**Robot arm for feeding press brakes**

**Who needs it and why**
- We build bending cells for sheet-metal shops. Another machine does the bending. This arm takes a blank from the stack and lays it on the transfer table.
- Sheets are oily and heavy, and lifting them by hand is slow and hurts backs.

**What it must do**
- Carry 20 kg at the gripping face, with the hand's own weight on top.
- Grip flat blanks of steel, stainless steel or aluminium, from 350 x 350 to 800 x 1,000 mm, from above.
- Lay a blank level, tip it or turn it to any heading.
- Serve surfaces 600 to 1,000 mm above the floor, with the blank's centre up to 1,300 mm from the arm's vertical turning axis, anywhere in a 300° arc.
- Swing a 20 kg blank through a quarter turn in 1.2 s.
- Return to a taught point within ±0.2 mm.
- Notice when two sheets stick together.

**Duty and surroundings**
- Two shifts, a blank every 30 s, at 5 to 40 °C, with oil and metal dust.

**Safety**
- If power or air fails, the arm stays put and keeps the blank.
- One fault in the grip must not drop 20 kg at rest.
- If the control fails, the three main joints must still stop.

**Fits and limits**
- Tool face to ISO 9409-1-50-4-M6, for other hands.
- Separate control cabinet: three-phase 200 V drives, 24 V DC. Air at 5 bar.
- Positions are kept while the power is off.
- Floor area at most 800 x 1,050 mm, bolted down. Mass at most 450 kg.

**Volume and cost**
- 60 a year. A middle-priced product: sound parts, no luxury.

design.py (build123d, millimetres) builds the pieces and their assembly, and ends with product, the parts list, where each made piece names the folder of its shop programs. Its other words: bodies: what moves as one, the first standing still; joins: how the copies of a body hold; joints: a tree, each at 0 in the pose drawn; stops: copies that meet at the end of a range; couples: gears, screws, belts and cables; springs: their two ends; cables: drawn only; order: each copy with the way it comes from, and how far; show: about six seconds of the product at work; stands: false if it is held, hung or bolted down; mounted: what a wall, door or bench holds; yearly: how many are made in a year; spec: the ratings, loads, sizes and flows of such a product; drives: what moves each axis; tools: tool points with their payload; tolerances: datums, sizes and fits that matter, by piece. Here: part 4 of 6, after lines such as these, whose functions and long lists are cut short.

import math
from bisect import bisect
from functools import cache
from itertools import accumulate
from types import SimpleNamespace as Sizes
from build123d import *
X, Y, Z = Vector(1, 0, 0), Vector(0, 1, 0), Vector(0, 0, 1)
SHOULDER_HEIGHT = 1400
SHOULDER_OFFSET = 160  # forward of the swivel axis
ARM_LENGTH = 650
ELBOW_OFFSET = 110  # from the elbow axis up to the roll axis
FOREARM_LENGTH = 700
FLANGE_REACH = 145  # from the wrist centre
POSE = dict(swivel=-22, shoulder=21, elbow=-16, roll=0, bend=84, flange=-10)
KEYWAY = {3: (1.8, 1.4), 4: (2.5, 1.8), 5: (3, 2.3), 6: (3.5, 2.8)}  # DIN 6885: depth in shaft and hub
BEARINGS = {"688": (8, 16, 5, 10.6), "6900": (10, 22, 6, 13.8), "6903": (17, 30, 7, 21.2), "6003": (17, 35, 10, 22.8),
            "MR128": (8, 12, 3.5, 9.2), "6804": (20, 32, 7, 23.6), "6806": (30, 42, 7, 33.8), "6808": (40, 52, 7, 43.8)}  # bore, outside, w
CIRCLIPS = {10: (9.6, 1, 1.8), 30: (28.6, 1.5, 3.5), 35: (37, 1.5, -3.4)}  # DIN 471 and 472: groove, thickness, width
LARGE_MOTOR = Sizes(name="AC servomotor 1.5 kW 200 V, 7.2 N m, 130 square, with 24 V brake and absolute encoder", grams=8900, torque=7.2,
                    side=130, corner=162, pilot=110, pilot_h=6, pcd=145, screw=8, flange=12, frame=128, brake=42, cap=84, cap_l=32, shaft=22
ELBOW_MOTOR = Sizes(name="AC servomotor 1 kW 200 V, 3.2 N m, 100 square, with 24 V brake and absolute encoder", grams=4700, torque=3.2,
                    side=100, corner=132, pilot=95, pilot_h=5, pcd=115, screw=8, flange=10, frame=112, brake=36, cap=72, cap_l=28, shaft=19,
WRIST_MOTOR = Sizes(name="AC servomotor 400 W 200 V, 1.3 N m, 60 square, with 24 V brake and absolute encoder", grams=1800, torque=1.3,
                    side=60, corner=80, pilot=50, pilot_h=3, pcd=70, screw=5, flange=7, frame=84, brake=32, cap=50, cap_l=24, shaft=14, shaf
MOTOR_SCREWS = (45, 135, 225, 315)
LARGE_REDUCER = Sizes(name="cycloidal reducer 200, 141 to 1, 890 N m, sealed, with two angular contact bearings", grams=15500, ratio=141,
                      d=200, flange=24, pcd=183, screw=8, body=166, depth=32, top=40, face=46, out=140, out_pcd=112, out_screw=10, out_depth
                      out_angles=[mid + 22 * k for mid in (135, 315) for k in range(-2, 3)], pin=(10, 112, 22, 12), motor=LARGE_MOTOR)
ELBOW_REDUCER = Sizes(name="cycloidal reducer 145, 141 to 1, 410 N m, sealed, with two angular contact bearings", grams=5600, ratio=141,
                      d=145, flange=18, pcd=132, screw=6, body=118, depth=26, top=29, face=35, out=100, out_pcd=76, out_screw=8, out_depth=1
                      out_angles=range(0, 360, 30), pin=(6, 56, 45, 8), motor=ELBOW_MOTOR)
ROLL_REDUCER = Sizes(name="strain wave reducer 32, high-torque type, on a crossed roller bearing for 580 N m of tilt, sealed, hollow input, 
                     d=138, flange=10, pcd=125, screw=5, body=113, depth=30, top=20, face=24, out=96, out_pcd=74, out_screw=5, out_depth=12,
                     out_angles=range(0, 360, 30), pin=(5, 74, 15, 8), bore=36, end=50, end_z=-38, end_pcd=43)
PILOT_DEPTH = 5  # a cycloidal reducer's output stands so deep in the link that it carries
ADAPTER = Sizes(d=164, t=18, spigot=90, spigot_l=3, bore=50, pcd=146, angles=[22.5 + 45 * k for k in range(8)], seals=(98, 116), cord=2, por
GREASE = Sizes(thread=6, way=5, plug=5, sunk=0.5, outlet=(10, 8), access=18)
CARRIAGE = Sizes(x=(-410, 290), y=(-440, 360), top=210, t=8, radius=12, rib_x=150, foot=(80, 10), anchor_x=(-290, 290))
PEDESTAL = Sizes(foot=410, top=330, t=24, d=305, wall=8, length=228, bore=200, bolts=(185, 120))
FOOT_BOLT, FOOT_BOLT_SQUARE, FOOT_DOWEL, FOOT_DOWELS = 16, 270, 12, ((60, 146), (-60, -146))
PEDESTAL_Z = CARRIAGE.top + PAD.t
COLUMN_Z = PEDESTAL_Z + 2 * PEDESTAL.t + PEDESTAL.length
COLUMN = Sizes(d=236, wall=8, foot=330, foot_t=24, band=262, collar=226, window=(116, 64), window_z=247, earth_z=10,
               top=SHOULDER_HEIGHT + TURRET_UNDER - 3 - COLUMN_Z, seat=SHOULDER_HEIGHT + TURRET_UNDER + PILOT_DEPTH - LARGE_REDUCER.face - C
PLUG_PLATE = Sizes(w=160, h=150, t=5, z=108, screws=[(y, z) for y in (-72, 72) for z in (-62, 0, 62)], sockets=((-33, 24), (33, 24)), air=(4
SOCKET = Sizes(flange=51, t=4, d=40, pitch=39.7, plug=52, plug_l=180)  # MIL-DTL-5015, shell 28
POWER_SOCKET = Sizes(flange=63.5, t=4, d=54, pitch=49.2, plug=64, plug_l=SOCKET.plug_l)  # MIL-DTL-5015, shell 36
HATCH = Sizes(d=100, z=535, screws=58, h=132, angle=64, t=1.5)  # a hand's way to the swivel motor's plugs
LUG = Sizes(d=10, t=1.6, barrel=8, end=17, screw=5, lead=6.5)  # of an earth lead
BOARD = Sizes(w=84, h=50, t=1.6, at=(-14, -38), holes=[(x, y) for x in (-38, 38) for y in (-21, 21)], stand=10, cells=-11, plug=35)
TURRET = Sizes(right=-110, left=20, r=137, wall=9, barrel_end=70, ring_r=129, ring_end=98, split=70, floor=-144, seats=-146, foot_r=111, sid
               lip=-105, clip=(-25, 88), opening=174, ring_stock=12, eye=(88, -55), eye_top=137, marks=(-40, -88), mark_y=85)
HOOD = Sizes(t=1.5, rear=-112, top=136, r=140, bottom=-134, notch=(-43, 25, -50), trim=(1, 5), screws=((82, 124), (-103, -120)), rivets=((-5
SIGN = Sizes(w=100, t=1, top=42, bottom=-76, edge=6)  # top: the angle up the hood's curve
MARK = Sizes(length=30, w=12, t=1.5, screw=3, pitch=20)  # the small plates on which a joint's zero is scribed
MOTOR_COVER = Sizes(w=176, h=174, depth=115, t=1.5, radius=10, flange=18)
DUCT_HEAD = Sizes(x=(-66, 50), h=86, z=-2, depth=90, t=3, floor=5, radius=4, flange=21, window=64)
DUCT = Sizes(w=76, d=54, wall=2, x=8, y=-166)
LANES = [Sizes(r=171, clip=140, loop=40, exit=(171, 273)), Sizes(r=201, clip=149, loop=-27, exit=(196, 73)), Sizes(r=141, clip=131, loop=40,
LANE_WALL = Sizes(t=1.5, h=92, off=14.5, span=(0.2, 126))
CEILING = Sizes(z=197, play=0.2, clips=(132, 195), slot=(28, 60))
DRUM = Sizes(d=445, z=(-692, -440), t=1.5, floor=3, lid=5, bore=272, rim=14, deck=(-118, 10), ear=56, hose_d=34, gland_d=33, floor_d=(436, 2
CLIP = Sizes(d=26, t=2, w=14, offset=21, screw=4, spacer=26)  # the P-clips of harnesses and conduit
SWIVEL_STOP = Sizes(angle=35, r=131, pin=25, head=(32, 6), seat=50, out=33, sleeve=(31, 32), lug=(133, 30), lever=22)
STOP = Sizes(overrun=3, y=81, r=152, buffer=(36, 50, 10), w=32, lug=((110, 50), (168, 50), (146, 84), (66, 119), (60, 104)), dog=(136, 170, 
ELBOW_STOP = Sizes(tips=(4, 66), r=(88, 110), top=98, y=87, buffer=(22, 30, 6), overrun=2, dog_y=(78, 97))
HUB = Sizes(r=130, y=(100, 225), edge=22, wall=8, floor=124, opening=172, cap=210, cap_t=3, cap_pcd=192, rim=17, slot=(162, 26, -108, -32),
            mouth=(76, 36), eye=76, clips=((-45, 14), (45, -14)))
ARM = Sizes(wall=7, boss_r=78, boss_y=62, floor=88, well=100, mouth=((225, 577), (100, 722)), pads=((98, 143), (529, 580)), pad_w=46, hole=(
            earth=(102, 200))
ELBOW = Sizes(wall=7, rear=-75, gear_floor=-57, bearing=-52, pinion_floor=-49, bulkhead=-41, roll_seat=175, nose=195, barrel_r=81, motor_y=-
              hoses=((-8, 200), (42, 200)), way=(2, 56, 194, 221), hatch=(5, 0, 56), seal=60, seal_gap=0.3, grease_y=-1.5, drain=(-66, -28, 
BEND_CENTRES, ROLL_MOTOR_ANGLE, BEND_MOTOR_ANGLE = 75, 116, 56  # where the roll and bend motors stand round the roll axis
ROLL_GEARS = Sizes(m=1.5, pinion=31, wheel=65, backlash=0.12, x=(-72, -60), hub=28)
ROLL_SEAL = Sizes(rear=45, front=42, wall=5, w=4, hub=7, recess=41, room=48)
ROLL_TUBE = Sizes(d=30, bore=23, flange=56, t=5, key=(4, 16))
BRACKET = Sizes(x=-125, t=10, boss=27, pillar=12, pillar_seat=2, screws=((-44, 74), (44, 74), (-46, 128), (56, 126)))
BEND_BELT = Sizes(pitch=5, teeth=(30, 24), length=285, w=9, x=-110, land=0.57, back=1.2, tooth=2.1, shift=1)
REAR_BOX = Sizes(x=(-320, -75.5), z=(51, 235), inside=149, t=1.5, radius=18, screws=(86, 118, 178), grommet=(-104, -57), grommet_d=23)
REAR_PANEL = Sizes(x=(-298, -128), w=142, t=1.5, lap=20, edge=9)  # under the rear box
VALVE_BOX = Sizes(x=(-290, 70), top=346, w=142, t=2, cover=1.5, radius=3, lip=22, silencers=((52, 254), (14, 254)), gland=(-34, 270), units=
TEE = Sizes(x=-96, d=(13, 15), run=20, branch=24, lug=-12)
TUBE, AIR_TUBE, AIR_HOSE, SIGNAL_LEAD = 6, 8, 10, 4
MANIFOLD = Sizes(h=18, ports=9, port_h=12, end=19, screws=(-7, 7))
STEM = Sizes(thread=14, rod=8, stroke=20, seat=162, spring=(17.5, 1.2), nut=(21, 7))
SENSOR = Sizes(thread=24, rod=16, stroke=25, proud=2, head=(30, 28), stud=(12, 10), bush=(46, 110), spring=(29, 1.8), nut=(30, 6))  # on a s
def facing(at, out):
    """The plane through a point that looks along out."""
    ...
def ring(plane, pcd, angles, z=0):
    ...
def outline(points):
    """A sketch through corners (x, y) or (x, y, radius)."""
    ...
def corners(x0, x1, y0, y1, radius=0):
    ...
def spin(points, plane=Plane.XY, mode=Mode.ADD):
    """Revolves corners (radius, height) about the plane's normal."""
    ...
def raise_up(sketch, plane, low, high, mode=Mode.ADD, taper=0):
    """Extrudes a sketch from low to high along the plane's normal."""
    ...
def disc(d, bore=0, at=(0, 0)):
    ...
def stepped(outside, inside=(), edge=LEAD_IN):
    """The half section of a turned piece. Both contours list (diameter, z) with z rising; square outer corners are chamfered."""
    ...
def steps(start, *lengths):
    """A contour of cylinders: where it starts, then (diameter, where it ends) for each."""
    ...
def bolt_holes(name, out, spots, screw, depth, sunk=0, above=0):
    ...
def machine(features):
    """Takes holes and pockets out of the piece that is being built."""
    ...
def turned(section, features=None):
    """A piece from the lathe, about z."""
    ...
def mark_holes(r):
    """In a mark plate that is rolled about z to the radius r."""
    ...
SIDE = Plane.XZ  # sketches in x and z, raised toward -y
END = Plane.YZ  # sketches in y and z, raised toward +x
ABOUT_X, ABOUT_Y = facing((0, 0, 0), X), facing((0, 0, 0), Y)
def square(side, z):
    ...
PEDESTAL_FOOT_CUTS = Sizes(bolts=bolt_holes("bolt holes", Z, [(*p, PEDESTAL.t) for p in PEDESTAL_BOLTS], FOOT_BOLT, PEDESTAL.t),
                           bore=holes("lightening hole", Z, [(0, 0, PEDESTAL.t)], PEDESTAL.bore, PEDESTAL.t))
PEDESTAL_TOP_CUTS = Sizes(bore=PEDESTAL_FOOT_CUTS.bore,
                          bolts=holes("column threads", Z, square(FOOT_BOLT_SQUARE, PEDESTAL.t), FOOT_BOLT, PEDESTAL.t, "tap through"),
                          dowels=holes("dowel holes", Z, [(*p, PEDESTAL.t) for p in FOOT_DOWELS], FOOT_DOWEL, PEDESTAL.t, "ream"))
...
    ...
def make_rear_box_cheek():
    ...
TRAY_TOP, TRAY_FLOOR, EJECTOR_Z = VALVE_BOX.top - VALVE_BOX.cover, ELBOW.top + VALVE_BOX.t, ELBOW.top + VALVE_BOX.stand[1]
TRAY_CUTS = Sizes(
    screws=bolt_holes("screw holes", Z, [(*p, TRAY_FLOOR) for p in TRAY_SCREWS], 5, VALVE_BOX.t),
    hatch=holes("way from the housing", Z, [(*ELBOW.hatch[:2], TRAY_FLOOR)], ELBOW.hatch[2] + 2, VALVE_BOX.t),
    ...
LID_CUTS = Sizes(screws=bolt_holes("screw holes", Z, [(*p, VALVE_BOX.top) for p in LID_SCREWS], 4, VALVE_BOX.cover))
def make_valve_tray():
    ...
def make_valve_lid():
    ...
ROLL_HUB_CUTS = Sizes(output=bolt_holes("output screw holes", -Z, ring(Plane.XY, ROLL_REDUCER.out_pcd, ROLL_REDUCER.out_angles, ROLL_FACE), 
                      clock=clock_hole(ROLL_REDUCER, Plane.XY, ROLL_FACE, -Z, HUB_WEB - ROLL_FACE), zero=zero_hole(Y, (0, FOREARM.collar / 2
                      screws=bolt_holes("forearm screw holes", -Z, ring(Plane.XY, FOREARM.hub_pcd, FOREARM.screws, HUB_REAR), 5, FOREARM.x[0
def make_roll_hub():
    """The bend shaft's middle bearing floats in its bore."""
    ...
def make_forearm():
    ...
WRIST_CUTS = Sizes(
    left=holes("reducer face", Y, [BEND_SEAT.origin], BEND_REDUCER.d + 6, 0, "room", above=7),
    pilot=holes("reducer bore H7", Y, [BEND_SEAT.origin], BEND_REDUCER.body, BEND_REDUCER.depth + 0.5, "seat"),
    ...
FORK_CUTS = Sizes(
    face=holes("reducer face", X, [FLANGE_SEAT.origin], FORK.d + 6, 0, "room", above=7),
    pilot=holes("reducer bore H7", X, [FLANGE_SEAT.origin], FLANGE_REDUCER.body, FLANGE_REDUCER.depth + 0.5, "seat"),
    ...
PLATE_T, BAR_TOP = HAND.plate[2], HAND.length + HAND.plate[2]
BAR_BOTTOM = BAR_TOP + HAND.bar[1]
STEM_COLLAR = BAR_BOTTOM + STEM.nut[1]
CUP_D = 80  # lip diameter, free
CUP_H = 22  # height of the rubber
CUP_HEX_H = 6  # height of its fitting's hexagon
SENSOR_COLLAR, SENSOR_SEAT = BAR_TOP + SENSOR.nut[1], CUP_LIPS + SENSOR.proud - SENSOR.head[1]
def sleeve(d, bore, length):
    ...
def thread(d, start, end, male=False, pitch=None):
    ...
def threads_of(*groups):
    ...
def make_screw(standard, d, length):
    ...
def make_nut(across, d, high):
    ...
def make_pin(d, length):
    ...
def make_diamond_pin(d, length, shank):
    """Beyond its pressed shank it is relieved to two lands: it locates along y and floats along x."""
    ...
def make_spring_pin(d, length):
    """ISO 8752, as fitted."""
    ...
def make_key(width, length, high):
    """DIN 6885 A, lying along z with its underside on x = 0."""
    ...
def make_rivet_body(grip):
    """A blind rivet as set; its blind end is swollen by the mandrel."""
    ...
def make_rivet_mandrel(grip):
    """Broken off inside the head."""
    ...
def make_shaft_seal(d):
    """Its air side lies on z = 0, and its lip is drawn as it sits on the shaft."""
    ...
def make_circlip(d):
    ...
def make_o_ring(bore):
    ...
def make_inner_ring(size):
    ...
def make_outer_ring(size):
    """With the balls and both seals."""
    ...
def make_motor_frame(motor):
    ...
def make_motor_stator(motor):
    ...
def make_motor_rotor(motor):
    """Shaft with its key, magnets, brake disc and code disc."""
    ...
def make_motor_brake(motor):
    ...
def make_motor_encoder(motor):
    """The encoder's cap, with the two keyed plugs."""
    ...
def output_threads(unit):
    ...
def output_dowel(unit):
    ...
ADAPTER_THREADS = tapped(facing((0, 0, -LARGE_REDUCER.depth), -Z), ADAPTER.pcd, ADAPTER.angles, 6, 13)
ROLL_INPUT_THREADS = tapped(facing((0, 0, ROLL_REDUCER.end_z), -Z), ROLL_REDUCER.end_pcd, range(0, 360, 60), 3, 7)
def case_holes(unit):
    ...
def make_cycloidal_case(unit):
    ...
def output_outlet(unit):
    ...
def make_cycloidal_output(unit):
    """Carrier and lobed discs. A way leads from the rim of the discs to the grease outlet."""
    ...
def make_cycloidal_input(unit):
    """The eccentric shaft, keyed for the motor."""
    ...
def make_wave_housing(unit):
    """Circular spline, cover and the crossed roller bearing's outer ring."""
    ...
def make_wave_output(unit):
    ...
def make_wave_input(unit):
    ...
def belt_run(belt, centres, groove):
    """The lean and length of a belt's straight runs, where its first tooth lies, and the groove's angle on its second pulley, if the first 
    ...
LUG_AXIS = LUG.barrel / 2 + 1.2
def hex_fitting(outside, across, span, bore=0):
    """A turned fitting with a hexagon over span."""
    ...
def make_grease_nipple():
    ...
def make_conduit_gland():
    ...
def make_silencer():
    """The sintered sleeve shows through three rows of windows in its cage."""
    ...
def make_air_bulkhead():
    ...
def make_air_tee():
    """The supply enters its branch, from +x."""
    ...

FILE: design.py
def make_earth_lug():
    """The lead leaves along +x."""
    with BuildPart() as lug:
        raise_up(disc(LUG.d), Plane.XY, 0, LUG.t)
        raise_up(outline(corners(0, 7, -3, 3)), Plane.XY, 0, LUG.t)
        raise_up(disc(LUG.barrel, LUG.barrel - 2.4, (0, LUG_AXIS)), END, 5.2, LUG.end)
        raise_up(disc(LUG.screw + 0.3), Plane.XY, 0, LUG.t, Mode.SUBTRACT)
    return lug.part


def make_clinch_nut():
    return turned(stepped(steps(-0.9, (VALVE_BOX.clinch, 0), (7.9, 2)), steps(-0.9, (4, 2)), 0))


def make_flange_nut():
    return hex_fitting(steps(0, (11.8, 1), (7.5, 5)), 8, (1, 5), WRIST_MOTOR.screw)


def make_grommet(hole, t):
    return turned(stepped(steps(-t - 2, (hole + 5, -t), (hole, 0), (hole + 5, 2)), steps(-t - 2, (hole - 5, 2))))


def make_buffer(d, high, stud):
    """Polyurethane bonded to a steel plate with a stud."""
    return turned([(0, -9), (stud / 2 - 0.6, -9), (stud / 2, -8.4), (stud / 2, 0), (d / 2, 0), (d / 2, high, 2), (0, high)])


def make_socket(size):
    with BuildPart() as socket:
        raise_up(outline(corners(-size.flange / 2, size.flange / 2, -size.flange / 2, size.flange / 2, 5)), Plane.XY, 0, size.t)
        raise_up(disc(size.d), Plane.XY, -16, 24)
        machine(Sizes(screws=bolt_holes("screw holes", Z, square(size.pitch, size.t), 4, size.t)))
    return socket.part


def make_cable_plug(size):
    """Coupling nut, back shell and cable clamp."""
    with BuildPart() as plug:
        spin(stepped([*steps(10, (size.plug, 40), (size.plug - 8, 52), (size.plug - 4, 120)), (36, 140), *steps(140, (41, size.plug_l - 14), (30, size.plug_l))], edge=1.2))
        raise_up(disc(size.d), Plane.XY, 10, 24, Mode.SUBTRACT)
    return plug.part


def make_ejector():
    """Venturi with its 24 V valves, filter, check valve and vacuum switch."""
    with BuildPart() as unit:
        raise_up(outline([(-60, 0), (60, 0), (60, 8), (44, 8), (44, 52), (12, 52), (12, 74), (-44, 74), (-44, 8), (-60, 8)]), SIDE, -11, 11)
        machine(Sizes(screws=bolt_holes("screw holes", Z, [(x, 0, 8) for x in (-52, 52)], 4, 8)))
    return unit.part

def make_manifold():
    with BuildPart() as block:
        raise_up(outline(corners(-15, 15, -13, 13, 2)), Plane.XY, 0, MANIFOLD.h)
        for x in (-MANIFOLD.ports, MANIFOLD.ports):
            raise_up(disc(10, at=(x, MANIFOLD.port_h)), SIDE, -MANIFOLD.end, MANIFOLD.end)
            raise_up(disc(6, at=(x, MANIFOLD.port_h)), SIDE, -MANIFOLD.end, MANIFOLD.end, Mode.SUBTRACT)
        machine(Sizes(screws=bolt_holes("screw holes", Z, [(0, y, MANIFOLD.h) for y in MANIFOLD.screws], 4, MANIFOLD.h)))
    return block.part


CLIP_CENTRE = (CLIP.offset, CLIP.d / 2 + CLIP.t)


def make_conduit_clip():
    """A P-clip for a conduit that runs along y."""
    with BuildPart() as clip:
        raise_up(disc(CLIP.d + 2 * CLIP.t, at=CLIP_CENTRE), SIDE, -CLIP.w / 2, CLIP.w / 2)
        raise_up(outline(corners(-6, CLIP.offset, 0, CLIP.t)), SIDE, -CLIP.w / 2, CLIP.w / 2)
        raise_up(disc(CLIP.d, at=CLIP_CENTRE), SIDE, -CLIP.w / 2, CLIP.w / 2, Mode.SUBTRACT)
        machine(Sizes(screw=bolt_holes("screw hole", Z, [(0, 0, CLIP.t)], CLIP.screw, CLIP.t)))
    return clip.part


SENSOR_TOP = SENSOR.bush[0] - 6


def make_sheet_sensor():
    """Its lead runs up through the plunger."""
    (d, high), (stud, length) = SENSOR.head, SENSOR.stud
    return turned(stepped(steps(SENSOR_SEAT - length, (stud, SENSOR_SEAT), (d, SENSOR_SEAT + high)), edge=0.6))


def make_sensor_bush():
    return hex_fitting(steps(SENSOR.bush[0], (SENSOR.thread, SENSOR.bush[1])), SENSOR.nut[0], (BAR_TOP, SENSOR_COLLAR), SENSOR.rod + 0.06)


def make_sensor_plunger():
    stud, length = SENSOR.stud
    outside = steps(SENSOR_TOP, (SENSOR.rod + 5, SENSOR.bush[0]), (SENSOR.rod, SENSOR.bush[1] + SENSOR.stroke), (SENSOR.rod + 5, SENSOR_SEAT))
    return turned(stepped(outside, steps(SENSOR_TOP, (9, SENSOR_SEAT - length - 2), (stud, SENSOR_SEAT))))


STEM_TOP, STEM_END = BAR_TOP - 10, STEM.seat - 14 - STEM.stroke


def make_stem_bush():
    return hex_fitting(steps(STEM_TOP, (STEM.thread, STEM_END)), STEM.nut[0], (BAR_BOTTOM, STEM_COLLAR), STEM.rod + 0.06)


def make_stem_plunger():
    outside = steps(STEM_TOP - 9, (12.5, STEM_TOP), (STEM.rod, STEM.seat - 14), (14, STEM.seat))
    return turned(stepped(outside, steps(STEM_TOP - 9, (5, STEM_TOP - 3), (4, STEM.seat - 9), (9.73, STEM.seat))))


CUP_NECK = 9  # height of the cup's neck
CUP_WALL = 4  # wall thickness at the neck
CUP_POST = 12  # diameter of the spigot that holds the cup
CUP_BARB = 1.05  # how far the barb that keeps the cup on stands out of the spigot
CUP_CAVITY = 6.5  # depth of the hollow
CUP_N = 8  # stop pads in the hollow
CUP_DT = 9.73  # thread diameter, major
CUP_PITCH = 0.907  # thread pitch
CUP_LT = 7.5  # thread length
CUP_HEX = 17  # width across flats
CUP_BORE = 4  # suction bore


def make_cup_fitting():
    up, down = (Align.CENTER, Align.CENTER, Align.MIN), (Align.CENTER, Align.CENTER, Align.MAX)
    with BuildPart() as fitting:
        with BuildSketch():
            RegularPolygon(CUP_HEX / 2, 6, major_radius=False)
        extrude(amount=-CUP_HEX_H)
        Cylinder(CUP_DT / 2, CUP_LT, align=up)
        chamfer(fitting.faces().sort_by(Axis.Z)[-1].edges(), CUP_PITCH * 0.6)
        Cylinder(CUP_POST / 2, CUP_HEX_H + CUP_NECK, align=down)  # the spigot in the cup's neck
        with Locations((0, 0, -CUP_HEX_H - 0.5 * CUP_NECK)):  # barb that keeps the cup on
            Cone(CUP_POST / 2, CUP_POST / 2 + CUP_BARB, 0.4 * CUP_NECK, align=down)
        Cylinder(CUP_BORE / 2, 100, mode=Mode.SUBTRACT)
    return fitting.part


def make_cup_cup():
    top, low, b = -CUP_HEX_H, -CUP_HEX_H - CUP_H, CUP_POST / 2
    roof, lip = low + CUP_CAVITY, max(0.4, CUP_WALL / 4)
    with BuildPart() as cup:
        with BuildSketch(Plane.XZ):
            with BuildLine():
                Polyline((b, top), (b + CUP_WALL, top), (b + CUP_WALL, top - CUP_NECK * 0.8), (CUP_D * 0.36 + 0.5, roof + CUP_WALL * 0.7), (CUP_D / 2, low + lip), (CUP_D / 2, low), (CUP_D * 0.33, roof), (b, roof), close=True)
            make_face()
        revolve(axis=Axis.Z)
        with Locations((0, 0, top - 0.5 * CUP_NECK)):  # snaps over the spigot's barb
            Cone(b, b + CUP_BARB, 0.4 * CUP_NECK, align=(Align.CENTER, Align.CENTER, Align.MAX), mode=Mode.SUBTRACT)
        if CUP_N:  # pads that keep the sheet from being drawn in
            with Locations((0, 0, roof - CUP_CAVITY * 0.2)), PolarLocations(CUP_D * 0.25, CUP_N):
                Box(CUP_D * 0.14, CUP_D * 0.04, CUP_CAVITY * 0.6)
    return cup.part


def make_push_in_elbow():
    with BuildPart() as elbow:
        spin(stepped(steps(-4, (5, 0), (10, 4), (11, 17))))
        raise_up(disc(11, at=(0, 11)), END, 0, 18)
        raise_up(disc(6, at=(0, 11)), END, 0, 18, Mode.SUBTRACT)
        raise_up(disc(2.5), Plane.XY, -4, 11, Mode.SUBTRACT)
    return elbow.part


# Every screw but those of the covers goes in with thread locker; air fittings and the faces round the roll and wrist gear rooms get sealant
WORLD = Location()
COLUMN_AT = Pos(0, 0, COLUMN_Z)
TURRET_AT = Pos(0, 0, SHOULDER_HEIGHT) * Rot(0, 0, POSE["swivel"])
ARM_AT = TURRET_AT * Pos(SHOULDER_OFFSET, 0, 0) * Rot(0, POSE["shoulder"], 0)
ELBOW_AT = ARM_AT * Pos(0, 0, ARM_LENGTH) * Rot(0, POSE["elbow"], 0)
FOREARM_AT = ELBOW_AT * Pos(0, 0, ELBOW_OFFSET) * Rot(POSE["roll"], 0, 0)
WRIST_AT = FOREARM_AT * Pos(FOREARM_LENGTH, 0, 0)
FORK_AT = WRIST_AT * Rot(0, POSE["bend"], 0)
HAND_AT = FORK_AT * Pos(FLANGE_REACH, 0, 0) * ABOUT_X.location * Rot(0, 0, POSE["flange"])
ROLL_AXIS = FOREARM_AT * ABOUT_X.location
PLUG_PLATE_AT = COLUMN_AT * PLUG_FACE.location
FLIP = Rot(180, 0, 0)

RED, BLACK, STEEL, ALUMINIUM = "#d9261c paint", "#1e1c1b paint", "bright steel", "aluminium"
S235, S355, SHEET, IRON, A356, ALU = "mild steel S235", "structural steel S355", "steel DC01", "cast iron", "aluminium A356", "aluminium 6061-T6"
PARTS = {}


def part(name, make, entry, **places):
    """Enters a piece: its function, its line in product, and for each body where its copies stand."""
    PARTS[name] = Sizes(make=make, entry=entry, places=[(body.replace("_", " "), at) for body, spots in places.items() for at in (spots if isinstance(spots, list) else [spots])])


def made(name, make, material, finish, **places):
    part(name, make, {"folder": name.lower().replace(" ", "_"), "material": material, "finish": finish}, **places)


def bought(name, make, sold_as, material, finish, grams, more=None, **places):
    part(name, make, {"bought": sold_as, "material": material, "finish": finish, "grams": grams, **(more or {})}, **places)


def screws(name, standard, d, length, **places):
    finish = "blackened steel" if standard != "ISO7380" else "zinc steel"
    part(name, lambda: make_screw(standard, d, length), {"bought": f"{standard} M{d}x{length}", "finish": finish}, **places)


def seats(at, hole, lift=0, far=False):
    """Where screws stand in a piece's holes: at their mouths or in their counterbores, or with far at their other ends."""
    drop = hole.depth if far else hole.sunk[1] if hole.sunk else 0
    way = hole.out * (-1 if far else 1)
    return [at * facing(p - hole.out * drop + way * lift, way).location for p in hole.spots]


def bearing(name, size, inner, outer):
    """inner, outer: for each body where its copies stand; both list the same places."""
    bore, outside, width, _ = BEARINGS[size]
    kind = "miniature ball" if size.startswith("MR") else "thin section"
    sold_as = f"BEARING {size}" if size.isdigit() and bore < 30 else f"{kind} bearing {bore} x {outside} x {width}, sealed ({size})"
    part(f"{name} inner ring", lambda: make_inner_ring(size), {"bought": sold_as, "material": "bearing steel", "finish": STEEL}, **inner)
    part(f"{name} outer ring", lambda: make_outer_ring(size), {"bought": sold_as, "material": "bearing steel", "finish": STEEL}, **outer)


def circlip(name, d, **places):
    groove, t, width = CIRCLIPS[d]
    sold_as = f"shaft circlip DIN 471 {d} x {t}" if width > 0 else f"bore circlip DIN 472 {d} x {t}"
    part(name, lambda: make_circlip(d), {"bought": sold_as, "material": "spring steel", "finish": "blackened steel", "flexible": True}, **places)


def key(name, size, low=0, **places):
    """low: the height of a key of the low form."""
    width, length = size
    sold_as = f"round-ended feather key {width} x {low or width} x {length} to DIN 6885" + "-3, low form" * bool(low)
    part(name, lambda: make_key(width, length, low or width), {"bought": sold_as, "material": "steel C45", "finish": STEEL}, **places)


def rivets(name, grip, **places):
    sold_as = "blind rivet 3 x 6, dome, aluminium, grip 1.5 to 3.5" if grip > 2 else "blind rivet 3 x 5, dome, aluminium, grip 0.5 to 2"
    bought(name, lambda: make_rivet_body(grip), sold_as, "aluminium AlMg3.5", ALUMINIUM, 0.13, {"set": True}, **places)
    bought(f"{name} mandrel", lambda: make_rivet_mandrel(grip), sold_as, "mild steel", "zinc steel", 0.17, **places)


def shaft_seal(name, d, **places):
    bought(name, lambda: make_shaft_seal(d), f"rotary shaft seal {d} x {d + 2 * ROLL_SEAL.wall} x {ROLL_SEAL.w}, single lip, nbr", "rubber NBR", "black rubber", 5, **places)


def pins(name, d, length, **places):
    part(name, lambda: make_pin(d, length), {"bought": f"ISO2338 {d}x{length}", "finish": STEEL}, **places)


def spring_pins(name, d, length, **places):
    part(name, lambda: make_spring_pin(d, length), {"bought": f"slotted spring pin ISO 8752 {d} x {length}, heavy duty", "material": "spring steel", "finish": "blackened steel"}, **places)


def clock_pin(name, unit, length, **outputs):
    """The dowel that stands in a reducer's output. The pilot centres the link, so this is a diamond pin that floats along the radius"""
    hole, radial = output_dowel(unit), Rot(0, 0, unit.pin[2])
    bought(name, lambda: make_diamond_pin(hole.d, length, hole.depth), f"diamond locating pin {hole.d} x {length}, hardened, shank m6", "steel", STEEL, round(hole.d ** 2 * length / 200, 1),
           **{body: [seat * radial for seat in seats(at, hole, -hole.depth)] for body, at in outputs.items()})


def buffers(name, size, **places):
    d, high, stud = size
    bought(name, lambda: make_buffer(*size), f"stop buffer {d} x {high}, polyurethane 95 Shore A, stud M{stud}", "polyurethane rubber", "black rubber", round(d * d * high / 800 + stud / 2),
           {"threads": [thread(stud, (0, 0, 0), (0, 0, -9), True)]}, **places)


def connector(socket, plug, size, sold_as, grams, at):
    pitch = 1.4 if size is SOCKET else 1.6
    bought(socket, lambda: make_socket(size), f"circular socket MIL-DTL-5015 {sold_as}", "aluminium", "zinc steel", grams[0],
           {"threads": [thread(size.d, (0, 0, 24), (0, 0, 10), True, pitch)]}, base=at)
    bought(plug, lambda: make_cable_plug(size), f"circular plug MIL-DTL-5015 {sold_as}, with back shell and cable clamp", "aluminium", "zinc steel", grams[1],
           {"threads": [thread(size.d, (0, 0, 10), (0, 0, 24), pitch=pitch)]}, base=at)


MOTOR_PARTS = ("frame", "stator", "rotor", "brake", "encoder")
REDUCER_PARTS = ("case", "output", "input")


def motors(name, motor, fixed, rotors):
    end = {"threads": [thread(5, (0, 0, motor.shaft_l), (0, 0, motor.shaft_l - 13))]}
    for what, make, material, finish, share in (("frame", make_motor_frame, "aluminium", "#242424 paint", 0.2), ("stator", make_motor_stator, "copper", "copper", 0.38),
                                                ("rotor", make_motor_rotor, "steel", STEEL, 0.22), ("brake", make_motor_brake, "steel", "#242424 paint", 0.17),
                                                ("encoder", make_motor_encoder, "aluminium", "#3a3a3c paint", 0.03)):
        bought(f"{name} {what}", lambda make=make: make(motor), motor.name, material, finish, round(motor.grams * share), end if what == "rotor" else None, **(rotors if what == "rotor" else fixed))


def reducers(name, unit, cases, outputs, inputs):
    cycloidal = hasattr(unit, "motor")
    makes = (make_cycloidal_case, make_cycloidal_output, make_cycloidal_input) if cycloidal else (make_wave_housing, make_wave_output, make_wave_input)
    tapping = ([ADAPTER_THREADS] * (unit is LARGE_REDUCER), [output_threads(unit)], [ROLL_INPUT_THREADS] * (unit is ROLL_REDUCER))
    outlet = [thread(hole.d, hole.spots[0], hole.spots[0] - Z * hole.depth, pitch=1) for hole in [output_outlet(unit)] * cycloidal]
    shares = (0.47, 0.5, 0.03) if cycloidal else (0.62, 0.26, 0.12)
    for what, make, groups, share, places in zip(REDUCER_PARTS, makes, tapping, shares, (cases, outputs, inputs)):
        bought(f"{name} {what}", lambda make=make: make(unit), unit.name, "bearing steel", "grey steel" if what == "case" else STEEL, round(unit.grams * share),
               {"threads": threads_of(*groups) + outlet * (what == "output")} if groups else None, **places)


# ---------------------------------------------------------------- carriage, pedestal and column
WEBS_X = (CARRIAGE.x[0] + 6, -CARRIAGE.rib_x - CARRIAGE.t / 2, CARRIAGE.rib_x - CARRIAGE.t / 2, CARRIAGE.x[1] - 6 - CARRIAGE.t)
PEDESTAL_AT, PEDESTAL_TOP_AT = Pos(0, 0, PEDESTAL_Z), Pos(0, 0, COLUMN_Z - PEDESTAL.t)
made("Carriage deck", make_carriage_deck, S235, BLACK, base=WORLD)
made("Carriage web", make_carriage_web, S235, BLACK, base=[END.offset(x).location for x in WEBS_X])
made("Carriage foot", make_carriage_foot, S235, BLACK, base=[Pos(sum(CARRIAGE.x) / 2, y, 0) * Rot(0, 0, turn) for y, turn in zip(CARRIAGE.y, (0, 180))])
made("Carriage pad", make_carriage_pad, S235, BLACK, base=Pos(0, 0, CARRIAGE.top))
made("Pedestal foot", make_pedestal_foot, S235, BLACK, base=PEDESTAL_AT)
made("Pedestal tube", make_pedestal_tube, S235, BLACK, base=PEDESTAL_AT * Pos(0, 0, PEDESTAL.t))
made("Pedestal top", make_pedestal_top, S235, BLACK, base=PEDESTAL_TOP_AT)
made("Column", make_column, IRON, BLACK, base=COLUMN_AT)
PEDESTAL_SEATS, COLUMN_SEATS = seats(PEDESTAL_AT, PEDESTAL_FOOT_CUTS.bolts), [COLUMN_AT * Pos(p) for p in square(FOOT_BOLT_SQUARE, COLUMN.foot_t)]
part("Foot washer", lambda: sleeve(30, 17, 3), {"bought": "ISO7089 M16", "finish": "zinc steel"}, base=PEDESTAL_SEATS + COLUMN_SEATS)
screws("Pedestal bolt", "ISO4017", FOOT_BOLT, 45, base=[at * Pos(0, 0, 3) for at in PEDESTAL_SEATS])
screws("Column bolt", "ISO4017", FOOT_BOLT, 50, base=[at * Pos(0, 0, 3) for at in COLUMN_SEATS])
pins("Column dowel", FOOT_DOWEL, 24, base=seats(PEDESTAL_TOP_AT, PEDESTAL_TOP_CUTS.dowels, -14))

AIR_AT, = seats(PLUG_PLATE_AT, PLUG_PLATE_CUTS.air)
BOARD_AT = PLUG_PLATE_AT * Pos(*BOARD.at, PLUG_PLATE.t - BOARD.stand) * FLIP
made("Plug plate", make_plug_plate, S235, BLACK, base=PLUG_PLATE_AT)
screws("Plug plate screw", "ISO7380", 5, 12, base=seats(PLUG_PLATE_AT, PLUG_PLATE_CUTS.screws))
connector("Power socket", "Power plug", POWER_SOCKET, "shell 36, 48 poles, keyed, 500 V 13 A", (170, 390), seats(PLUG_PLATE_AT, PLUG_PLATE_CUTS.power))
connector("Socket", "Cable plug", SOCKET, "shell 28, 37 poles, keyed, 500 V 13 A", (95, 260), seats(PLUG_PLATE_AT, PLUG_PLATE_CUTS.signal))
screws("Socket screw", "ISO7380", 4, 8, base=seats(PLUG_PLATE_AT, PLUG_PLATE_CUTS.socket_screws, SOCKET.t))
bought("Air bulkhead", make_air_bulkhead, f"push-in reducing bulkhead union M16, {AIR_HOSE} to {AIR_TUBE} mm tube, 10 bar", "brass", "nickel", 38, {"threads": [thread(16, (0, 0, 0), (0, 0, -22), True, 1)]}, base=AIR_AT)
part("Air bulkhead nut", lambda: make_nut(24, 16, 8), {"bought": "ISO4035 M16x1"}, base=AIR_AT * Pos(0, 0, -PLUG_PLATE.t - 8))
part("Board standoff", lambda: sleeve(4.2, 3, BOARD.stand), {"bought": f"STANDOFF M3x{BOARD.stand}"}, base=[at * FLIP for at in seats(PLUG_PLATE_AT, PLUG_PLATE_CUTS.board)])
made("Battery board", make_battery_board, "FR4", "green", base=BOARD_AT)
screws("Board screw", "ISO7380", 3, 6, base=seats(BOARD_AT, BOARD_CUTS.screws))
HATCH_AT = COLUMN_AT * Pos(0, 0, HATCH.z - HATCH.h / 2)
made("Hatch cover", make_hatch_cover, SHEET, BLACK, base=HATCH_AT)
screws("Hatch screw", "ISO7380", 5, 10, base=seats(HATCH_AT, HATCH_CUTS.screws))

# ---------------------------------------------------------------- swivel and shoulder: one size of drive
SWIVEL_UNIT, SHOULDER_UNIT = COLUMN_AT * SWIVEL_SEAT.location, TURRET_AT * SHOULDER_SEAT.location
ADAPTER_AT = Pos(0, 0, -LARGE_REDUCER.depth - ADAPTER.t)


def on_both(places, first="base", second="turret"):
    """The same places about the swivel's reducer and the shoulder's."""
    return {first: [SWIVEL_UNIT * at for at in places], second: [SHOULDER_UNIT * at for at in places]}


def motor_screws(at, motor):
    return [at * Pos(p) * FLIP for p in ring(Plane.XY, motor.pcd, MOTOR_SCREWS, -motor.flange)]


SWIVEL_TURN, SHOULDER_TURN = Rot(0, 0, POSE["swivel"]), Rot(0, 0, POSE["shoulder"])
LARGE_OUTPUTS = dict(turret=SWIVEL_UNIT * SWIVEL_TURN, arm=SHOULDER_UNIT * SHOULDER_TURN)
# The shoulder's motor comes off under its cover; the swivel's is plugged through the hatch, and comes off from below, with the column lifted
reducers("Large reducer", LARGE_REDUCER, on_both([WORLD]), LARGE_OUTPUTS, on_both([WORLD], "swivel_rotor", "shoulder_rotor"))
motors("Large motor", LARGE_MOTOR, on_both([ADAPTER_AT]), on_both([ADAPTER_AT], "swivel_rotor", "shoulder_rotor"))
made("Motor adapter", make_motor_adapter, "steel C45", "blackened steel", **on_both([ADAPTER_AT]))
for seal_name, seal_bore, seal_z in zip(("Reducer O-ring", "Motor O-ring"), ADAPTER.seals, (ADAPTER.t - 0.75, 0.75)):
    part(seal_name, lambda bore=seal_bore: make_o_ring(bore), {"bought": f"ORING {seal_bore}x{ADAPTER.cord}", "material": "rubber NBR", "finish": "black rubber"},
         **on_both([ADAPTER_AT * Pos(0, 0, seal_z)]))
screws("Adapter screw", "ISO4762", 6, 20, **on_both(seats(ADAPTER_AT, ADAPTER_CUTS.screws)))
screws("Large motor screw", "ISO4762", LARGE_MOTOR.screw, 25, **on_both(motor_screws(ADAPTER_AT, LARGE_MOTOR)))
screws("Large case screw", "ISO4762", LARGE_REDUCER.screw, 40, **on_both(seats(WORLD, case_holes(LARGE_REDUCER))))
LARGE_SEATS = {body: seats(at, output_threads(LARGE_REDUCER), grip) for (body, at), grip in
               zip(LARGE_OUTPUTS.items(), (TURRET.seats - SWIVEL_OUTPUT.origin.Z, HUB.floor - HUB.y[0] - PILOT_DEPTH))}
part("Large output washer", lambda: sleeve(20, 10.5, 2), {"bought": "ISO7089 M10", "finish": "blackened steel"}, **LARGE_SEATS)
screws("Large output screw", "ISO4762", LARGE_REDUCER.out_screw, 40, **{body: [at * Pos(0, 0, 2) for at in spots] for body, spots in LARGE_SEATS.items()})
clock_pin("Large output dowel", LARGE_REDUCER, 24, **LARGE_OUTPUTS)
SWIVEL_DOG_AT, = seats(TURRET_AT, TURRET_CUTS.dog)
buffers("Shoulder buffer", STOP.buffer, turret=seats(TURRET_AT, TURRET_CUTS.stop_0) + seats(TURRET_AT, TURRET_CUTS.stop_1))
made("Swivel stop dog", make_swivel_stop_dog, S355, "blackened steel", turret=SWIVEL_DOG_AT)
bought("Swivel buffer", lambda: sleeve(SWIVEL_STOP.sleeve[0], SWIVEL_STOP.pin - 0.5, SWIVEL_STOP.sleeve[1]), "polyurethane bush 24.5 x 31 x 32, 95 Shore A", "polyurethane rubber", "black rubber", 11,
       turret=SWIVEL_DOG_AT)

# ---------------------------------------------------------------- turret and lower arm
HOOD_SIDE_AT, DRUM_AT = TURRET_AT * HOOD_SIDE_PLANE.location, TURRET_AT * Pos(0, 0, DRUM.z[0])
CAP_AT = ARM_AT * ABOUT_Y.offset(CAP_FLOOR).location
made("Turret", make_turret, "ductile iron", RED, turret=TURRET_AT)
screws("Lifting hole plug", "ISO4026", 12, 12, turret=seats(TURRET_AT, TURRET_CUTS.eye))
made("Hood strip", make_hood_strip, SHEET, RED, turret=TURRET_AT)
made("Hood side", make_hood_side, SHEET, RED, turret=HOOD_SIDE_AT)
bought("Edge trim", make_edge_trim, "edge trim, U section for 1.5 mm sheet, cut to length", "rubber EPDM", "black rubber", 4, {"flexible": True}, turret=HOOD_SIDE_AT)
screws("Hood screw", "ISO7380", 5, 10, turret=seats(HOOD_SIDE_AT, HOOD_SIDE_CUTS.screws) + [at for hole in HOOD_STRIP_SCREWS.values() for at in seats(TURRET_AT, hole)])
made("Sign plate", make_sign_plate, "aluminium 5052-H32", ALUMINIUM, turret=TURRET_AT)
rivets("Sign rivet", SIGN.t + HOOD.t, turret=[at for hole in vars(SIGN_CUTS).values() for at in seats(TURRET_AT, hole)])
rivets("Hood rivet", HOOD.t, turret=seats(HOOD_SIDE_AT, HOOD_SIDE_CUTS.rivets))
MARKS_AT = dict(turret=[TURRET_AT * seat.location for seat in TURRET_MARKS], elbow=[ELBOW_AT * ELBOW_MARK.location])
made("Shoulder mark plate", make_shoulder_mark_plate, SHEET, "blackened steel", turret=MARKS_AT["turret"])
made("Elbow mark plate", make_elbow_mark_plate, SHEET, "blackened steel", elbow=MARKS_AT["elbow"])
screws("Mark screw", "ISO7380", MARK.screw, 6, **{body: [seats(at, hole)[0] for at in plates for hole in vars(mark_holes(r)).values()]
                                                  for (body, plates), r in zip(MARKS_AT.items(), (TURRET.ring_r, ELBOW_MARK_R))})
made("Motor cover", make_motor_cover, SHEET, RED, turret=TURRET_AT)
made("Motor cover cheek", make_motor_cover_cheek, SHEET, RED, turret=[TURRET_AT * COVER_PLANE.offset(z).location for z in (-MOTOR_COVER.t, COVER_STRIP.width)])
screws("Motor cover screw", "ISO7380", 5, 10, turret=seats(TURRET_AT, COVER_CUTS.screws))
made("Duct head", make_duct_head, S355, RED, turret=TURRET_AT)
made("Duct head lid", make_duct_head_lid, S235, RED, turret=TURRET_AT * HEAD_PLANE.offset(HEAD_STRIP.width).location)
made("Duct head floor", make_duct_head_floor, S355, RED, turret=TURRET_AT * HEAD_PLANE.offset(-DUCT_HEAD.floor).location)
screws("Duct screw", "ISO7380", 6, 16, turret=seats(TURRET_AT, HEAD_CUTS.screws))
made("Duct", make_duct, S235, RED, turret=TURRET_AT * Pos(DUCT.x, DUCT.y, DRUM.z[1]))
DRUM_LID_AT, FLOOR_AT = DRUM_AT * Pos(0, 0, DRUM_HEIGHT), COLUMN_AT * Pos(0, 0, FLOOR_Z)
FLOOR_BRACKETS_AT = [FLOOR_AT * Rot(0, 0, a) * Pos(COLUMN.d / 2, 0, 0) for a in FLOOR_BRACKET_ANGLES]
made("Drum lid", make_drum_lid, S355, RED, turret=DRUM_LID_AT)
bought("Drum grommet", lambda: make_grommet(DRUM.hose_d, DRUM.lid), "open grommet, bore 29, for a 34 mm hole in 5 mm plate", "rubber", "black rubber", 5, {"flexible": True},
       turret=seats(DRUM_LID_AT, DRUM_LID_CUTS.grommet))
made("Drum shell", make_drum_shell, SHEET, RED, turret=DRUM_AT)
made("Drum floor", make_drum_floor, SHEET, RED, base=[FLOOR_AT, FLOOR_AT * Pos(0, 0, DRUM.floor) * FLIP])
CEILING_AT = DRUM_AT * Pos(0, 0, CEILING.z)
FLOOR_WALLS, CEILING_WALLS = [[at * Rot(0, 0, turn) for turn in (0, -sum(LANE_WALL.span))] for at in (FLOOR_AT * Pos(0, 0, DRUM.floor), CEILING_AT * Pos(0, 0, -LANE_WALL.h))]
made("Drum ceiling", make_drum_ceiling, SHEET, RED, turret=CEILING_AT)
made("Inner lane wall", make_inner_lane_wall, SHEET, RED, base=FLOOR_WALLS, turret=CEILING_WALLS)
made("Middle lane wall", make_middle_lane_wall, SHEET, RED, base=FLOOR_WALLS, turret=CEILING_WALLS)
made("Outer lane wall", make_outer_lane_wall, SHEET, RED, base=FLOOR_WALLS)
made("Floor bracket", make_floor_bracket, S235, BLACK, base=FLOOR_BRACKETS_AT)
screws("Floor bracket screw", "ISO7380", 6, 12, base=[seats(at, FLOOR_BRACKET_CUTS.screw)[0] for at in FLOOR_BRACKETS_AT])
screws("Drum floor screw", "ISO7380", 5, 6, base=[seats(at, FLOOR_BRACKET_CUTS.floor)[0] for at in FLOOR_BRACKETS_AT])
made("Drum gusset", make_drum_gusset, SHEET, RED, turret=TURRET_AT * Pos(0, 0, DRUM.z[1]))
made("Lower arm", make_lower_arm, A356, RED, arm=ARM_AT)
PANEL_AT = ELBOW_AT * Pos(0, 0, REAR_BOX.z[0] - REAR_PANEL.t)
PANEL_SEATS, PANEL_EARTH = seats(PANEL_AT, REAR_PANEL_CUTS.screws), 2  # that screw also holds the box's earth lead

LUGS_AT = {body: seats(at, cuts.earth)[0] * Rot(0, 0, 180) for body, at, cuts in (("base", COLUMN_AT, COLUMN_CUTS), ("arm", ARM_AT, ARM_CUTS), ("elbow", ELBOW_AT, ELBOW_CUTS))}
bought("Earth lug", make_earth_lug, "tube cable lug 10 mm2, M5", "copper", "tin", 4, **LUGS_AT | dict(elbow=[LUGS_AT["elbow"], PANEL_SEATS[PANEL_EARTH]]))
screws("Earth screw", "ISO7380", LUG.screw, 8, **{body: at * Pos(0, 0, LUG.t) for body, at in LUGS_AT.items()})
bought("Arm grommet", lambda: sleeve(ARM.hole[2] + 0.2, LUG.lead, 16), "push-in rubber cable bush, bore 6.5, for a 20 mm hole", "rubber", "black rubber", 5, arm=seats(ARM_AT, ARM_CUTS.hole, -19))
made("Shoulder cap", make_shoulder_cap, "aluminium 5052-H32", RED, arm=CAP_AT)
screws("Cap screw", "ISO7380", 5, 10, arm=seats(CAP_AT, CAP_CUTS.screws))

# Clips hold the harnesses on the drum's floor, under its ceiling, on the turret's foot and in the hub
LANE_CLIPS = [at * Rot(0, 0, lane.clip + 90 + 90 * side) for at, lane, side in zip(seats(FLOOR_AT, DRUM_FLOOR_CUTS.clips), LANES, CLIP_SIDES)]
CLIP_POSTS = dict(turret=seats(TURRET_AT, TURRET_CUTS.clip), arm=[at * Rot(0, 0, 180 * k) for k, at in enumerate(seats(ARM_AT, ARM_CUTS.clips))])
POST_CLIPS = {body: [at * Pos(0, 0, CLIP.spacer) for at in posts] for body, posts in CLIP_POSTS.items()}
CEILING_CLIPS = [at * Rot(0, 0, 180 - angle) for at, angle in zip(seats(CEILING_AT, CEILING_CUTS.clips), CEILING.clips)]
bought("Harness clip", make_conduit_clip, "P-clip 26, rubber-lined", "steel", "zinc steel", 14, base=LANE_CLIPS, **POST_CLIPS | dict(turret=CEILING_CLIPS + POST_CLIPS["turret"]))
screws("Lane clip screw", "ISO7380", CLIP.screw, 6, **{body: [at * Pos(0, 0, CLIP.t) for at in clips] for body, clips in dict(base=LANE_CLIPS, turret=CEILING_CLIPS).items()})

# ---------------------------------------------------------------- elbow
ELBOW_UNIT, ELBOW_MOTOR_AT = ELBOW_AT * ELBOW_SEAT.location, ELBOW_AT * ELBOW_MOTOR_SEAT.location
ELBOW_OUTPUT = ELBOW_UNIT * Rot(0, 0, -POSE["elbow"])
made("Elbow housing", make_elbow_housing, A356, RED, elbow=ELBOW_AT)
reducers("Elbow reducer", ELBOW_REDUCER, dict(elbow=ELBOW_UNIT), dict(arm=ELBOW_OUTPUT), dict(elbow_rotor=ELBOW_UNIT))
motors("Elbow motor", ELBOW_MOTOR, dict(elbow=ELBOW_MOTOR_AT), dict(elbow_rotor=ELBOW_MOTOR_AT))
screws("Elbow case screw", "ISO4762", ELBOW_REDUCER.screw, 30, elbow=seats(ELBOW_UNIT, case_holes(ELBOW_REDUCER)))
ELBOW_SEATS = seats(ELBOW_OUTPUT, output_threads(ELBOW_REDUCER), ARM.floor - ARM.boss_y - PILOT_DEPTH)
part("Elbow output washer", lambda: sleeve(16, 8.4, 1.6), {"bought": "ISO7089 M8", "finish": "blackened steel"}, arm=ELBOW_SEATS)
screws("Elbow output screw", "ISO4762", ELBOW_REDUCER.out_screw, 35, arm=[at * Pos(0, 0, 1.6) for at in ELBOW_SEATS])
clock_pin("Elbow output dowel", ELBOW_REDUCER, 16, arm=ELBOW_OUTPUT)
part("Elbow O-ring", lambda: make_o_ring(ELBOW.seal), {"bought": f"ORING {ELBOW.seal}x{ADAPTER.cord}", "material": "rubber NBR", "finish": "black rubber"},
     elbow=[ELBOW_AT * plane.offset(ELBOW.seal_gap - 0.75).location for plane in ELBOW_SEALS])
buffers("Elbow buffer", ELBOW_STOP.buffer, elbow=seats(ELBOW_AT, ELBOW_CUTS.buffer_0) + seats(ELBOW_AT, ELBOW_CUTS.buffer_1))
screws("Elbow motor screw", "ISO4762", ELBOW_MOTOR.screw, 20, elbow=motor_screws(ELBOW_MOTOR_AT, ELBOW_MOTOR))
(CONDUIT_GLAND_AT,), DRUM_GLANDS_AT = seats(ELBOW_AT, TRAY_CUTS.gland), seats(DRUM_LID_AT, DRUM_LID_CUTS.glands)
bought("Conduit gland", make_conduit_gland, "conduit gland M32 x 1.5", "PA6", "black plastic", 24, {"threads": [thread(32, (0, 0, 0), (0, 0, -12), True)]},
       elbow=[*seats(ELBOW_AT, ELBOW_CUTS.hoses), CONDUIT_GLAND_AT], turret=DRUM_GLANDS_AT)
bought("Gland nut", lambda: make_nut(38, 32, 6), "gland lock nut M32 x 1.5", "PA6", "black plastic", 5, {"threads": [thread(32, (0, 0, 0), (0, 0, 6))]},
       elbow=CONDUIT_GLAND_AT * Pos(0, 0, -VALVE_BOX.t - 6), turret=[at * Pos(0, 0, -DRUM.lid - 6) for at in DRUM_GLANDS_AT])
# The swivel's nipple is reached through a hole in the column; the outlets lie under the hood, under the shoulder's cap and in the open top of the lower arm
SWIVEL_ADAPTER, SHOULDER_ADAPTER = SWIVEL_UNIT * ADAPTER_AT, SHOULDER_UNIT * ADAPTER_AT
bought("Grease nipple", make_grease_nipple, "straight cone grease nipple with M6 thread", "zinc steel", "zinc steel", 3.1, {"threads": [thread(6, (0, 0, -5.5), (0, 0, 0), True)]},
       elbow=seats(ELBOW_AT, ELBOW_CUTS.grease) + seats(ELBOW_AT, ELBOW_CUTS.inlet), base=seats(SWIVEL_ADAPTER, ADAPTER_CUTS.cross), turret=seats(SHOULDER_ADAPTER, ADAPTER_CUTS.port))
screws("Grease plug", "ISO4026", GREASE.thread, GREASE.plug, base=seats(SWIVEL_ADAPTER, ADAPTER_CUTS.port), turret=seats(SHOULDER_ADAPTER, ADAPTER_CUTS.cross, -GREASE.sunk),
       elbow=seats(ELBOW_AT, ELBOW_CUTS.drain, -GREASE.sunk), forearm=seats(WRIST_AT, WRIST_CUTS.grease, -GREASE.sunk), fork=seats(FORK_AT, FORK_CUTS.grease, -GREASE.sunk))
bought("Outlet plug", lambda: make_screw("DIN906", *GREASE.outlet), "taper screw plug DIN906 M10x1, steel, hexagon socket 5", S235, "blackened steel", 3.9,
       {"threads": [thread(GREASE.outlet[0], (0, 0, 0), (0, 0, -GREASE.outlet[1]), True, 1)]}, turret=seats(LARGE_OUTPUTS["turret"], output_outlet(LARGE_REDUCER)),
       arm=seats(LARGE_OUTPUTS["arm"], output_outlet(LARGE_REDUCER)) + seats(ELBOW_OUTPUT, output_outlet(ELBOW_REDUCER)))

# ---------------------------------------------------------------- roll drive
ROLL_UNIT = ELBOW_AT * ROLL_SEAT.location
ROLL_TRAIN = ROLL_AXIS * Rot(0, 0, ROLL_MOTOR_ANGLE)
PINION_AXIS = ELBOW_AT * facing((0, *ROLL_MOTOR_AT), X).location * Rot(0, 0, ROLL_MOTOR_ANGLE + 180 + 180 / ROLL_GEARS.pinion)
BELT_GROOVE = belt_run(BEND_BELT, BEND_CENTRES, -BEND_MOTOR_ANGLE)[3] + BEND_MOTOR_ANGLE
PULLEY_AXIS = ELBOW_AT * facing((0, *BEND_MOTOR_AT), X).location * Rot(0, 0, BELT_GROOVE % 15)
WRIST_MOTORS_AT = [ELBOW_AT * facing((x, *centre), X).location * Rot(0, 0, turn)
                   for x, centre, turn in ((PLATE_REAR, ROLL_MOTOR_AT, -90), (BRACKET_REAR, BEND_MOTOR_AT, -90), (FLANGE_MOTOR_X, ROLL_CENTRE, 180))]
reducers("Roll reducer", ROLL_REDUCER, dict(elbow=ROLL_UNIT), dict(forearm=ROLL_UNIT), dict(roll_tube=ROLL_UNIT * Rot(0, 0, ROLL_MOTOR_ANGLE)))
screws("Roll case screw", "ISO4762", ROLL_REDUCER.screw, 20, elbow=seats(ROLL_UNIT, case_holes(ROLL_REDUCER)))
clock_pin("Roll output dowel", ROLL_REDUCER, 16, forearm=ROLL_UNIT)
motors("Wrist motor", WRIST_MOTOR, dict(elbow=WRIST_MOTORS_AT),
       dict(roll_rotor=PINION_AXIS * Pos(0, 0, PLATE_REAR), bend_rotor=PULLEY_AXIS * Pos(0, 0, BRACKET_REAR), flange_shaft=ROLL_AXIS * Pos(0, 0, FLANGE_MOTOR_X)))
screws("Wrist motor screw", "ISO4762", WRIST_MOTOR.screw, 16, elbow=[at for motor_at in WRIST_MOTORS_AT[::2] for at in motor_screws(motor_at, WRIST_MOTOR)])
screws("Bend motor screw", "ISO4762", WRIST_MOTOR.screw, 25, elbow=motor_screws(WRIST_MOTORS_AT[1], WRIST_MOTOR))
bought("Bend motor nut", make_flange_nut, "serrated flange nut M5", "steel", "zinc steel", 1.8, {"threads": [thread(WRIST_MOTOR.screw, (0, 0, 0), (0, 0, 5))]},
       elbow=seats(ELBOW_AT, BRACKET_CUTS.bend_screws, far=True))
made("Roll tube", make_roll_tube, "steel C45", "blackened steel", roll_tube=ROLL_TRAIN)
screws("Roll tube screw", "ISO4762", 3, 10, roll_tube=seats(ROLL_TRAIN, ROLL_TUBE_CUTS.screws, far=True))
key("Roll key", ROLL_TUBE.key, roll_tube=ROLL_TRAIN * Pos(ROLL_TUBE.d / 2 - KEYWAY[ROLL_TUBE.key[0]][0], 0, ROLL_KEY_X))
made("Roll wheel", make_roll_wheel, "alloy steel 42CrMo4", STEEL, roll_tube=ROLL_TRAIN)
circlip("Roll circlip", ROLL_TUBE.d, roll_tube=ROLL_TRAIN * Pos(0, 0, ROLL_GEARS.x[0] - CIRCLIPS[ROLL_TUBE.d][1]) * Rot(0, 0, 180))
bearing("Roll bearing", "6808", dict(roll_tube=ROLL_AXIS * Pos(0, 0, ELBOW.bearing)), dict(elbow=ROLL_AXIS * Pos(0, 0, ELBOW.bearing)))
shaft_seal("Front gear seal", ROLL_SEAL.front, elbow=ELBOW_AT * facing((ELBOW.gear_floor + ROLL_SEAL.w, *ROLL_CENTRE), -X).location)
shaft_seal("Rear gear seal", ROLL_SEAL.rear, elbow=ELBOW_AT * facing((ELBOW.rear - ROLL_SEAL.w, *ROLL_CENTRE), X).location)
made("Roll pinion", make_roll_pinion, "alloy steel 42CrMo4", STEEL, roll_rotor=PINION_AXIS)
bought("Pinion washer", lambda: sleeve(20, 5.3, 1.5), "large washer 5.3 x 20 x 1.5", "steel", "zinc steel", 3.4, roll_rotor=PINION_AXIS * Pos(0, 0, PINION_FLOOR))
screws("Pinion screw", "ISO4762", 5, 12, roll_rotor=PINION_AXIS * Pos(0, 0, PINION_FLOOR + 1.5))
made("Motor plate", make_motor_plate, ALU, ALUMINIUM, elbow=ELBOW_AT)
pins("Motor plate dowel", 6, 20, elbow=seats(ELBOW_AT, ELBOW_CUTS.dowels, -10))
screws("Motor plate screw", "ISO4762", 6, 16, elbow=seats(ELBOW_AT, MOTOR_PLATE_CUTS.screws))
made("Motor bracket", make_motor_bracket, ALU, ALUMINIUM, elbow=ELBOW_AT)
PILLAR_LENGTH = PLATE_REAR - BRACKET.x + 2 * BRACKET.pillar_seat
bought("Pillar", lambda: turned(stepped(steps(0, (BRACKET.pillar, PILLAR_LENGTH)), steps(0, (6.4, PILLAR_LENGTH)), 0.3)), f"locating sleeve 12 h6 x 6.4 x {PILLAR_LENGTH}, ground steel", "steel", STEEL, 27,
       elbow=seats(ELBOW_AT, MOTOR_PLATE_CUTS.pillars, -BRACKET.pillar_seat))
part("Bracket washer", lambda: sleeve(12, 6.4, 1.6), {"bought": "ISO7089 M6", "finish": "zinc steel"}, elbow=seats(ELBOW_AT, BRACKET_CUTS.screws))
screws("Bracket screw", "ISO4762", 6, 60, elbow=seats(ELBOW_AT, BRACKET_CUTS.screws, 1.6))

# ---------------------------------------------------------------- rear box and valve box
# The box has no vents: its three motors lose about 65 W at work, which leave through it and the elbow housing at 20 degrees over the room
CHEEKS_AT = [ELBOW_AT * SIDE.offset(y).location for y in (REAR_BOX_Y, -REAR_BOX_Y - REAR_BOX.t)]
SILENCERS_AT = seats(ELBOW_AT, TRAY_CUTS.silencers)
made("Rear box", make_rear_box, SHEET, RED, elbow=ELBOW_AT)
made("Rear box cheek", make_rear_box_cheek, SHEET, RED, elbow=CHEEKS_AT)
screws("Rear box screw", "ISO7380", 4, 8, elbow=seats(CHEEKS_AT[0], REAR_CHEEK_CUTS.screws) + seats(CHEEKS_AT[1], REAR_CHEEK_CUTS.screws, far=True))
bought("Grommet", lambda: make_grommet(REAR_BOX.grommet_d, REAR_BOX.t), "split grommet, bore 18, for a 23 mm hole in 1.5 mm sheet", "rubber", "black rubber", 2.5, {"flexible": True},
       elbow=ELBOW_AT * Pos(*REAR_BOX.grommet, REAR_BOX.z[0]) * FLIP)
part("Panel nut", make_clinch_nut, {"bought": "CLINCH M4"}, elbow=seats(ELBOW_AT, REAR_STRIP_CUTS.nuts, far=True))
made("Rear panel", make_rear_panel, SHEET, RED, elbow=PANEL_AT)
screws("Panel screw", "ISO7380", 4, 8, elbow=[at * Pos(0, 0, LUG.t * (k == PANEL_EARTH)) for k, at in enumerate(PANEL_SEATS)])
made("Valve tray", make_valve_tray, SHEET, RED, elbow=ELBOW_AT)
screws("Valve tray screw", "ISO4762", 5, 10, elbow=seats(ELBOW_AT, TRAY_CUTS.screws))
part("Ejector standoff", lambda: sleeve(VALVE_BOX.stand[0], 4, VALVE_BOX.stand[1]), {"bought": f"STANDOFF M4x{VALVE_BOX.stand[1]}"}, elbow=seats(ELBOW_AT, TRAY_CUTS.ejectors, -VALVE_BOX.t))
bought("Ejector", make_ejector, "vacuum ejector unit, -85 kPa at 5 bar, with 24 V 1 W valves, check valve and vacuum switch", "PBT", "grey plastic", 280,
       elbow=[ELBOW_AT * Pos(VALVE_BOX.unit_x, y, EJECTOR_Z) for y in VALVE_BOX.units])
TEE_AT = ELBOW_AT * Pos(TEE.x, 0, EJECTOR_Z)
bought("Air tee", make_air_tee, f"push-in reducing tee, {AIR_TUBE} mm tube to two of {TUBE} mm, with a fixing lug, 10 bar", "PBT", "black plastic", 12, elbow=TEE_AT)
screws("Ejector screw", "ISO4762", 4, 14, elbow=seats(ELBOW_AT, TRAY_CUTS.ejectors, EJECTOR_Z - TRAY_FLOOR + 8))
bought("Silencer", make_silencer, "bulkhead silencer G1/4, sintered brass, with push-in inlet", "brass", "brass", 32, {"threads": [thread(13.16, (0, 0, 0), (0, 0, -12), True, 1.337)]}, elbow=SILENCERS_AT)
bought("Silencer nut", lambda: make_nut(17, 13.16, 4), "lock nut G1/4", "brass", "brass", 4, {"threads": [thread(13.16, (0, 0, 0), (0, 0, 4), pitch=1.337)]},
       elbow=[at * Pos(0, 0, -VALVE_BOX.t - 4) for at in SILENCERS_AT])
part("Lid nut", make_clinch_nut, {"bought": "CLINCH M4"}, elbow=seats(ELBOW_AT, TRAY_CUTS.lid, far=True))
made("Valve lid", make_valve_lid, SHEET, RED, elbow=ELBOW_AT)
screws("Valve lid screw", "ISO7380", 4, 6, elbow=seats(ELBOW_AT, LID_CUTS.screws))

# ---------------------------------------------------------------- forearm and its two shafts
made("Roll hub", make_roll_hub, ALU, RED, forearm=ROLL_AXIS)
screws("Roll hub screw", "ISO4762", ROLL_REDUCER.out_screw, 20, forearm=seats(ROLL_AXIS, ROLL_HUB_CUTS.output, far=True))
made("Forearm", make_forearm, ALU, RED, forearm=ROLL_AXIS)
screws("Forearm screw", "ISO4762", 5, 20, forearm=seats(ROLL_AXIS, ROLL_HUB_CUTS.screws))
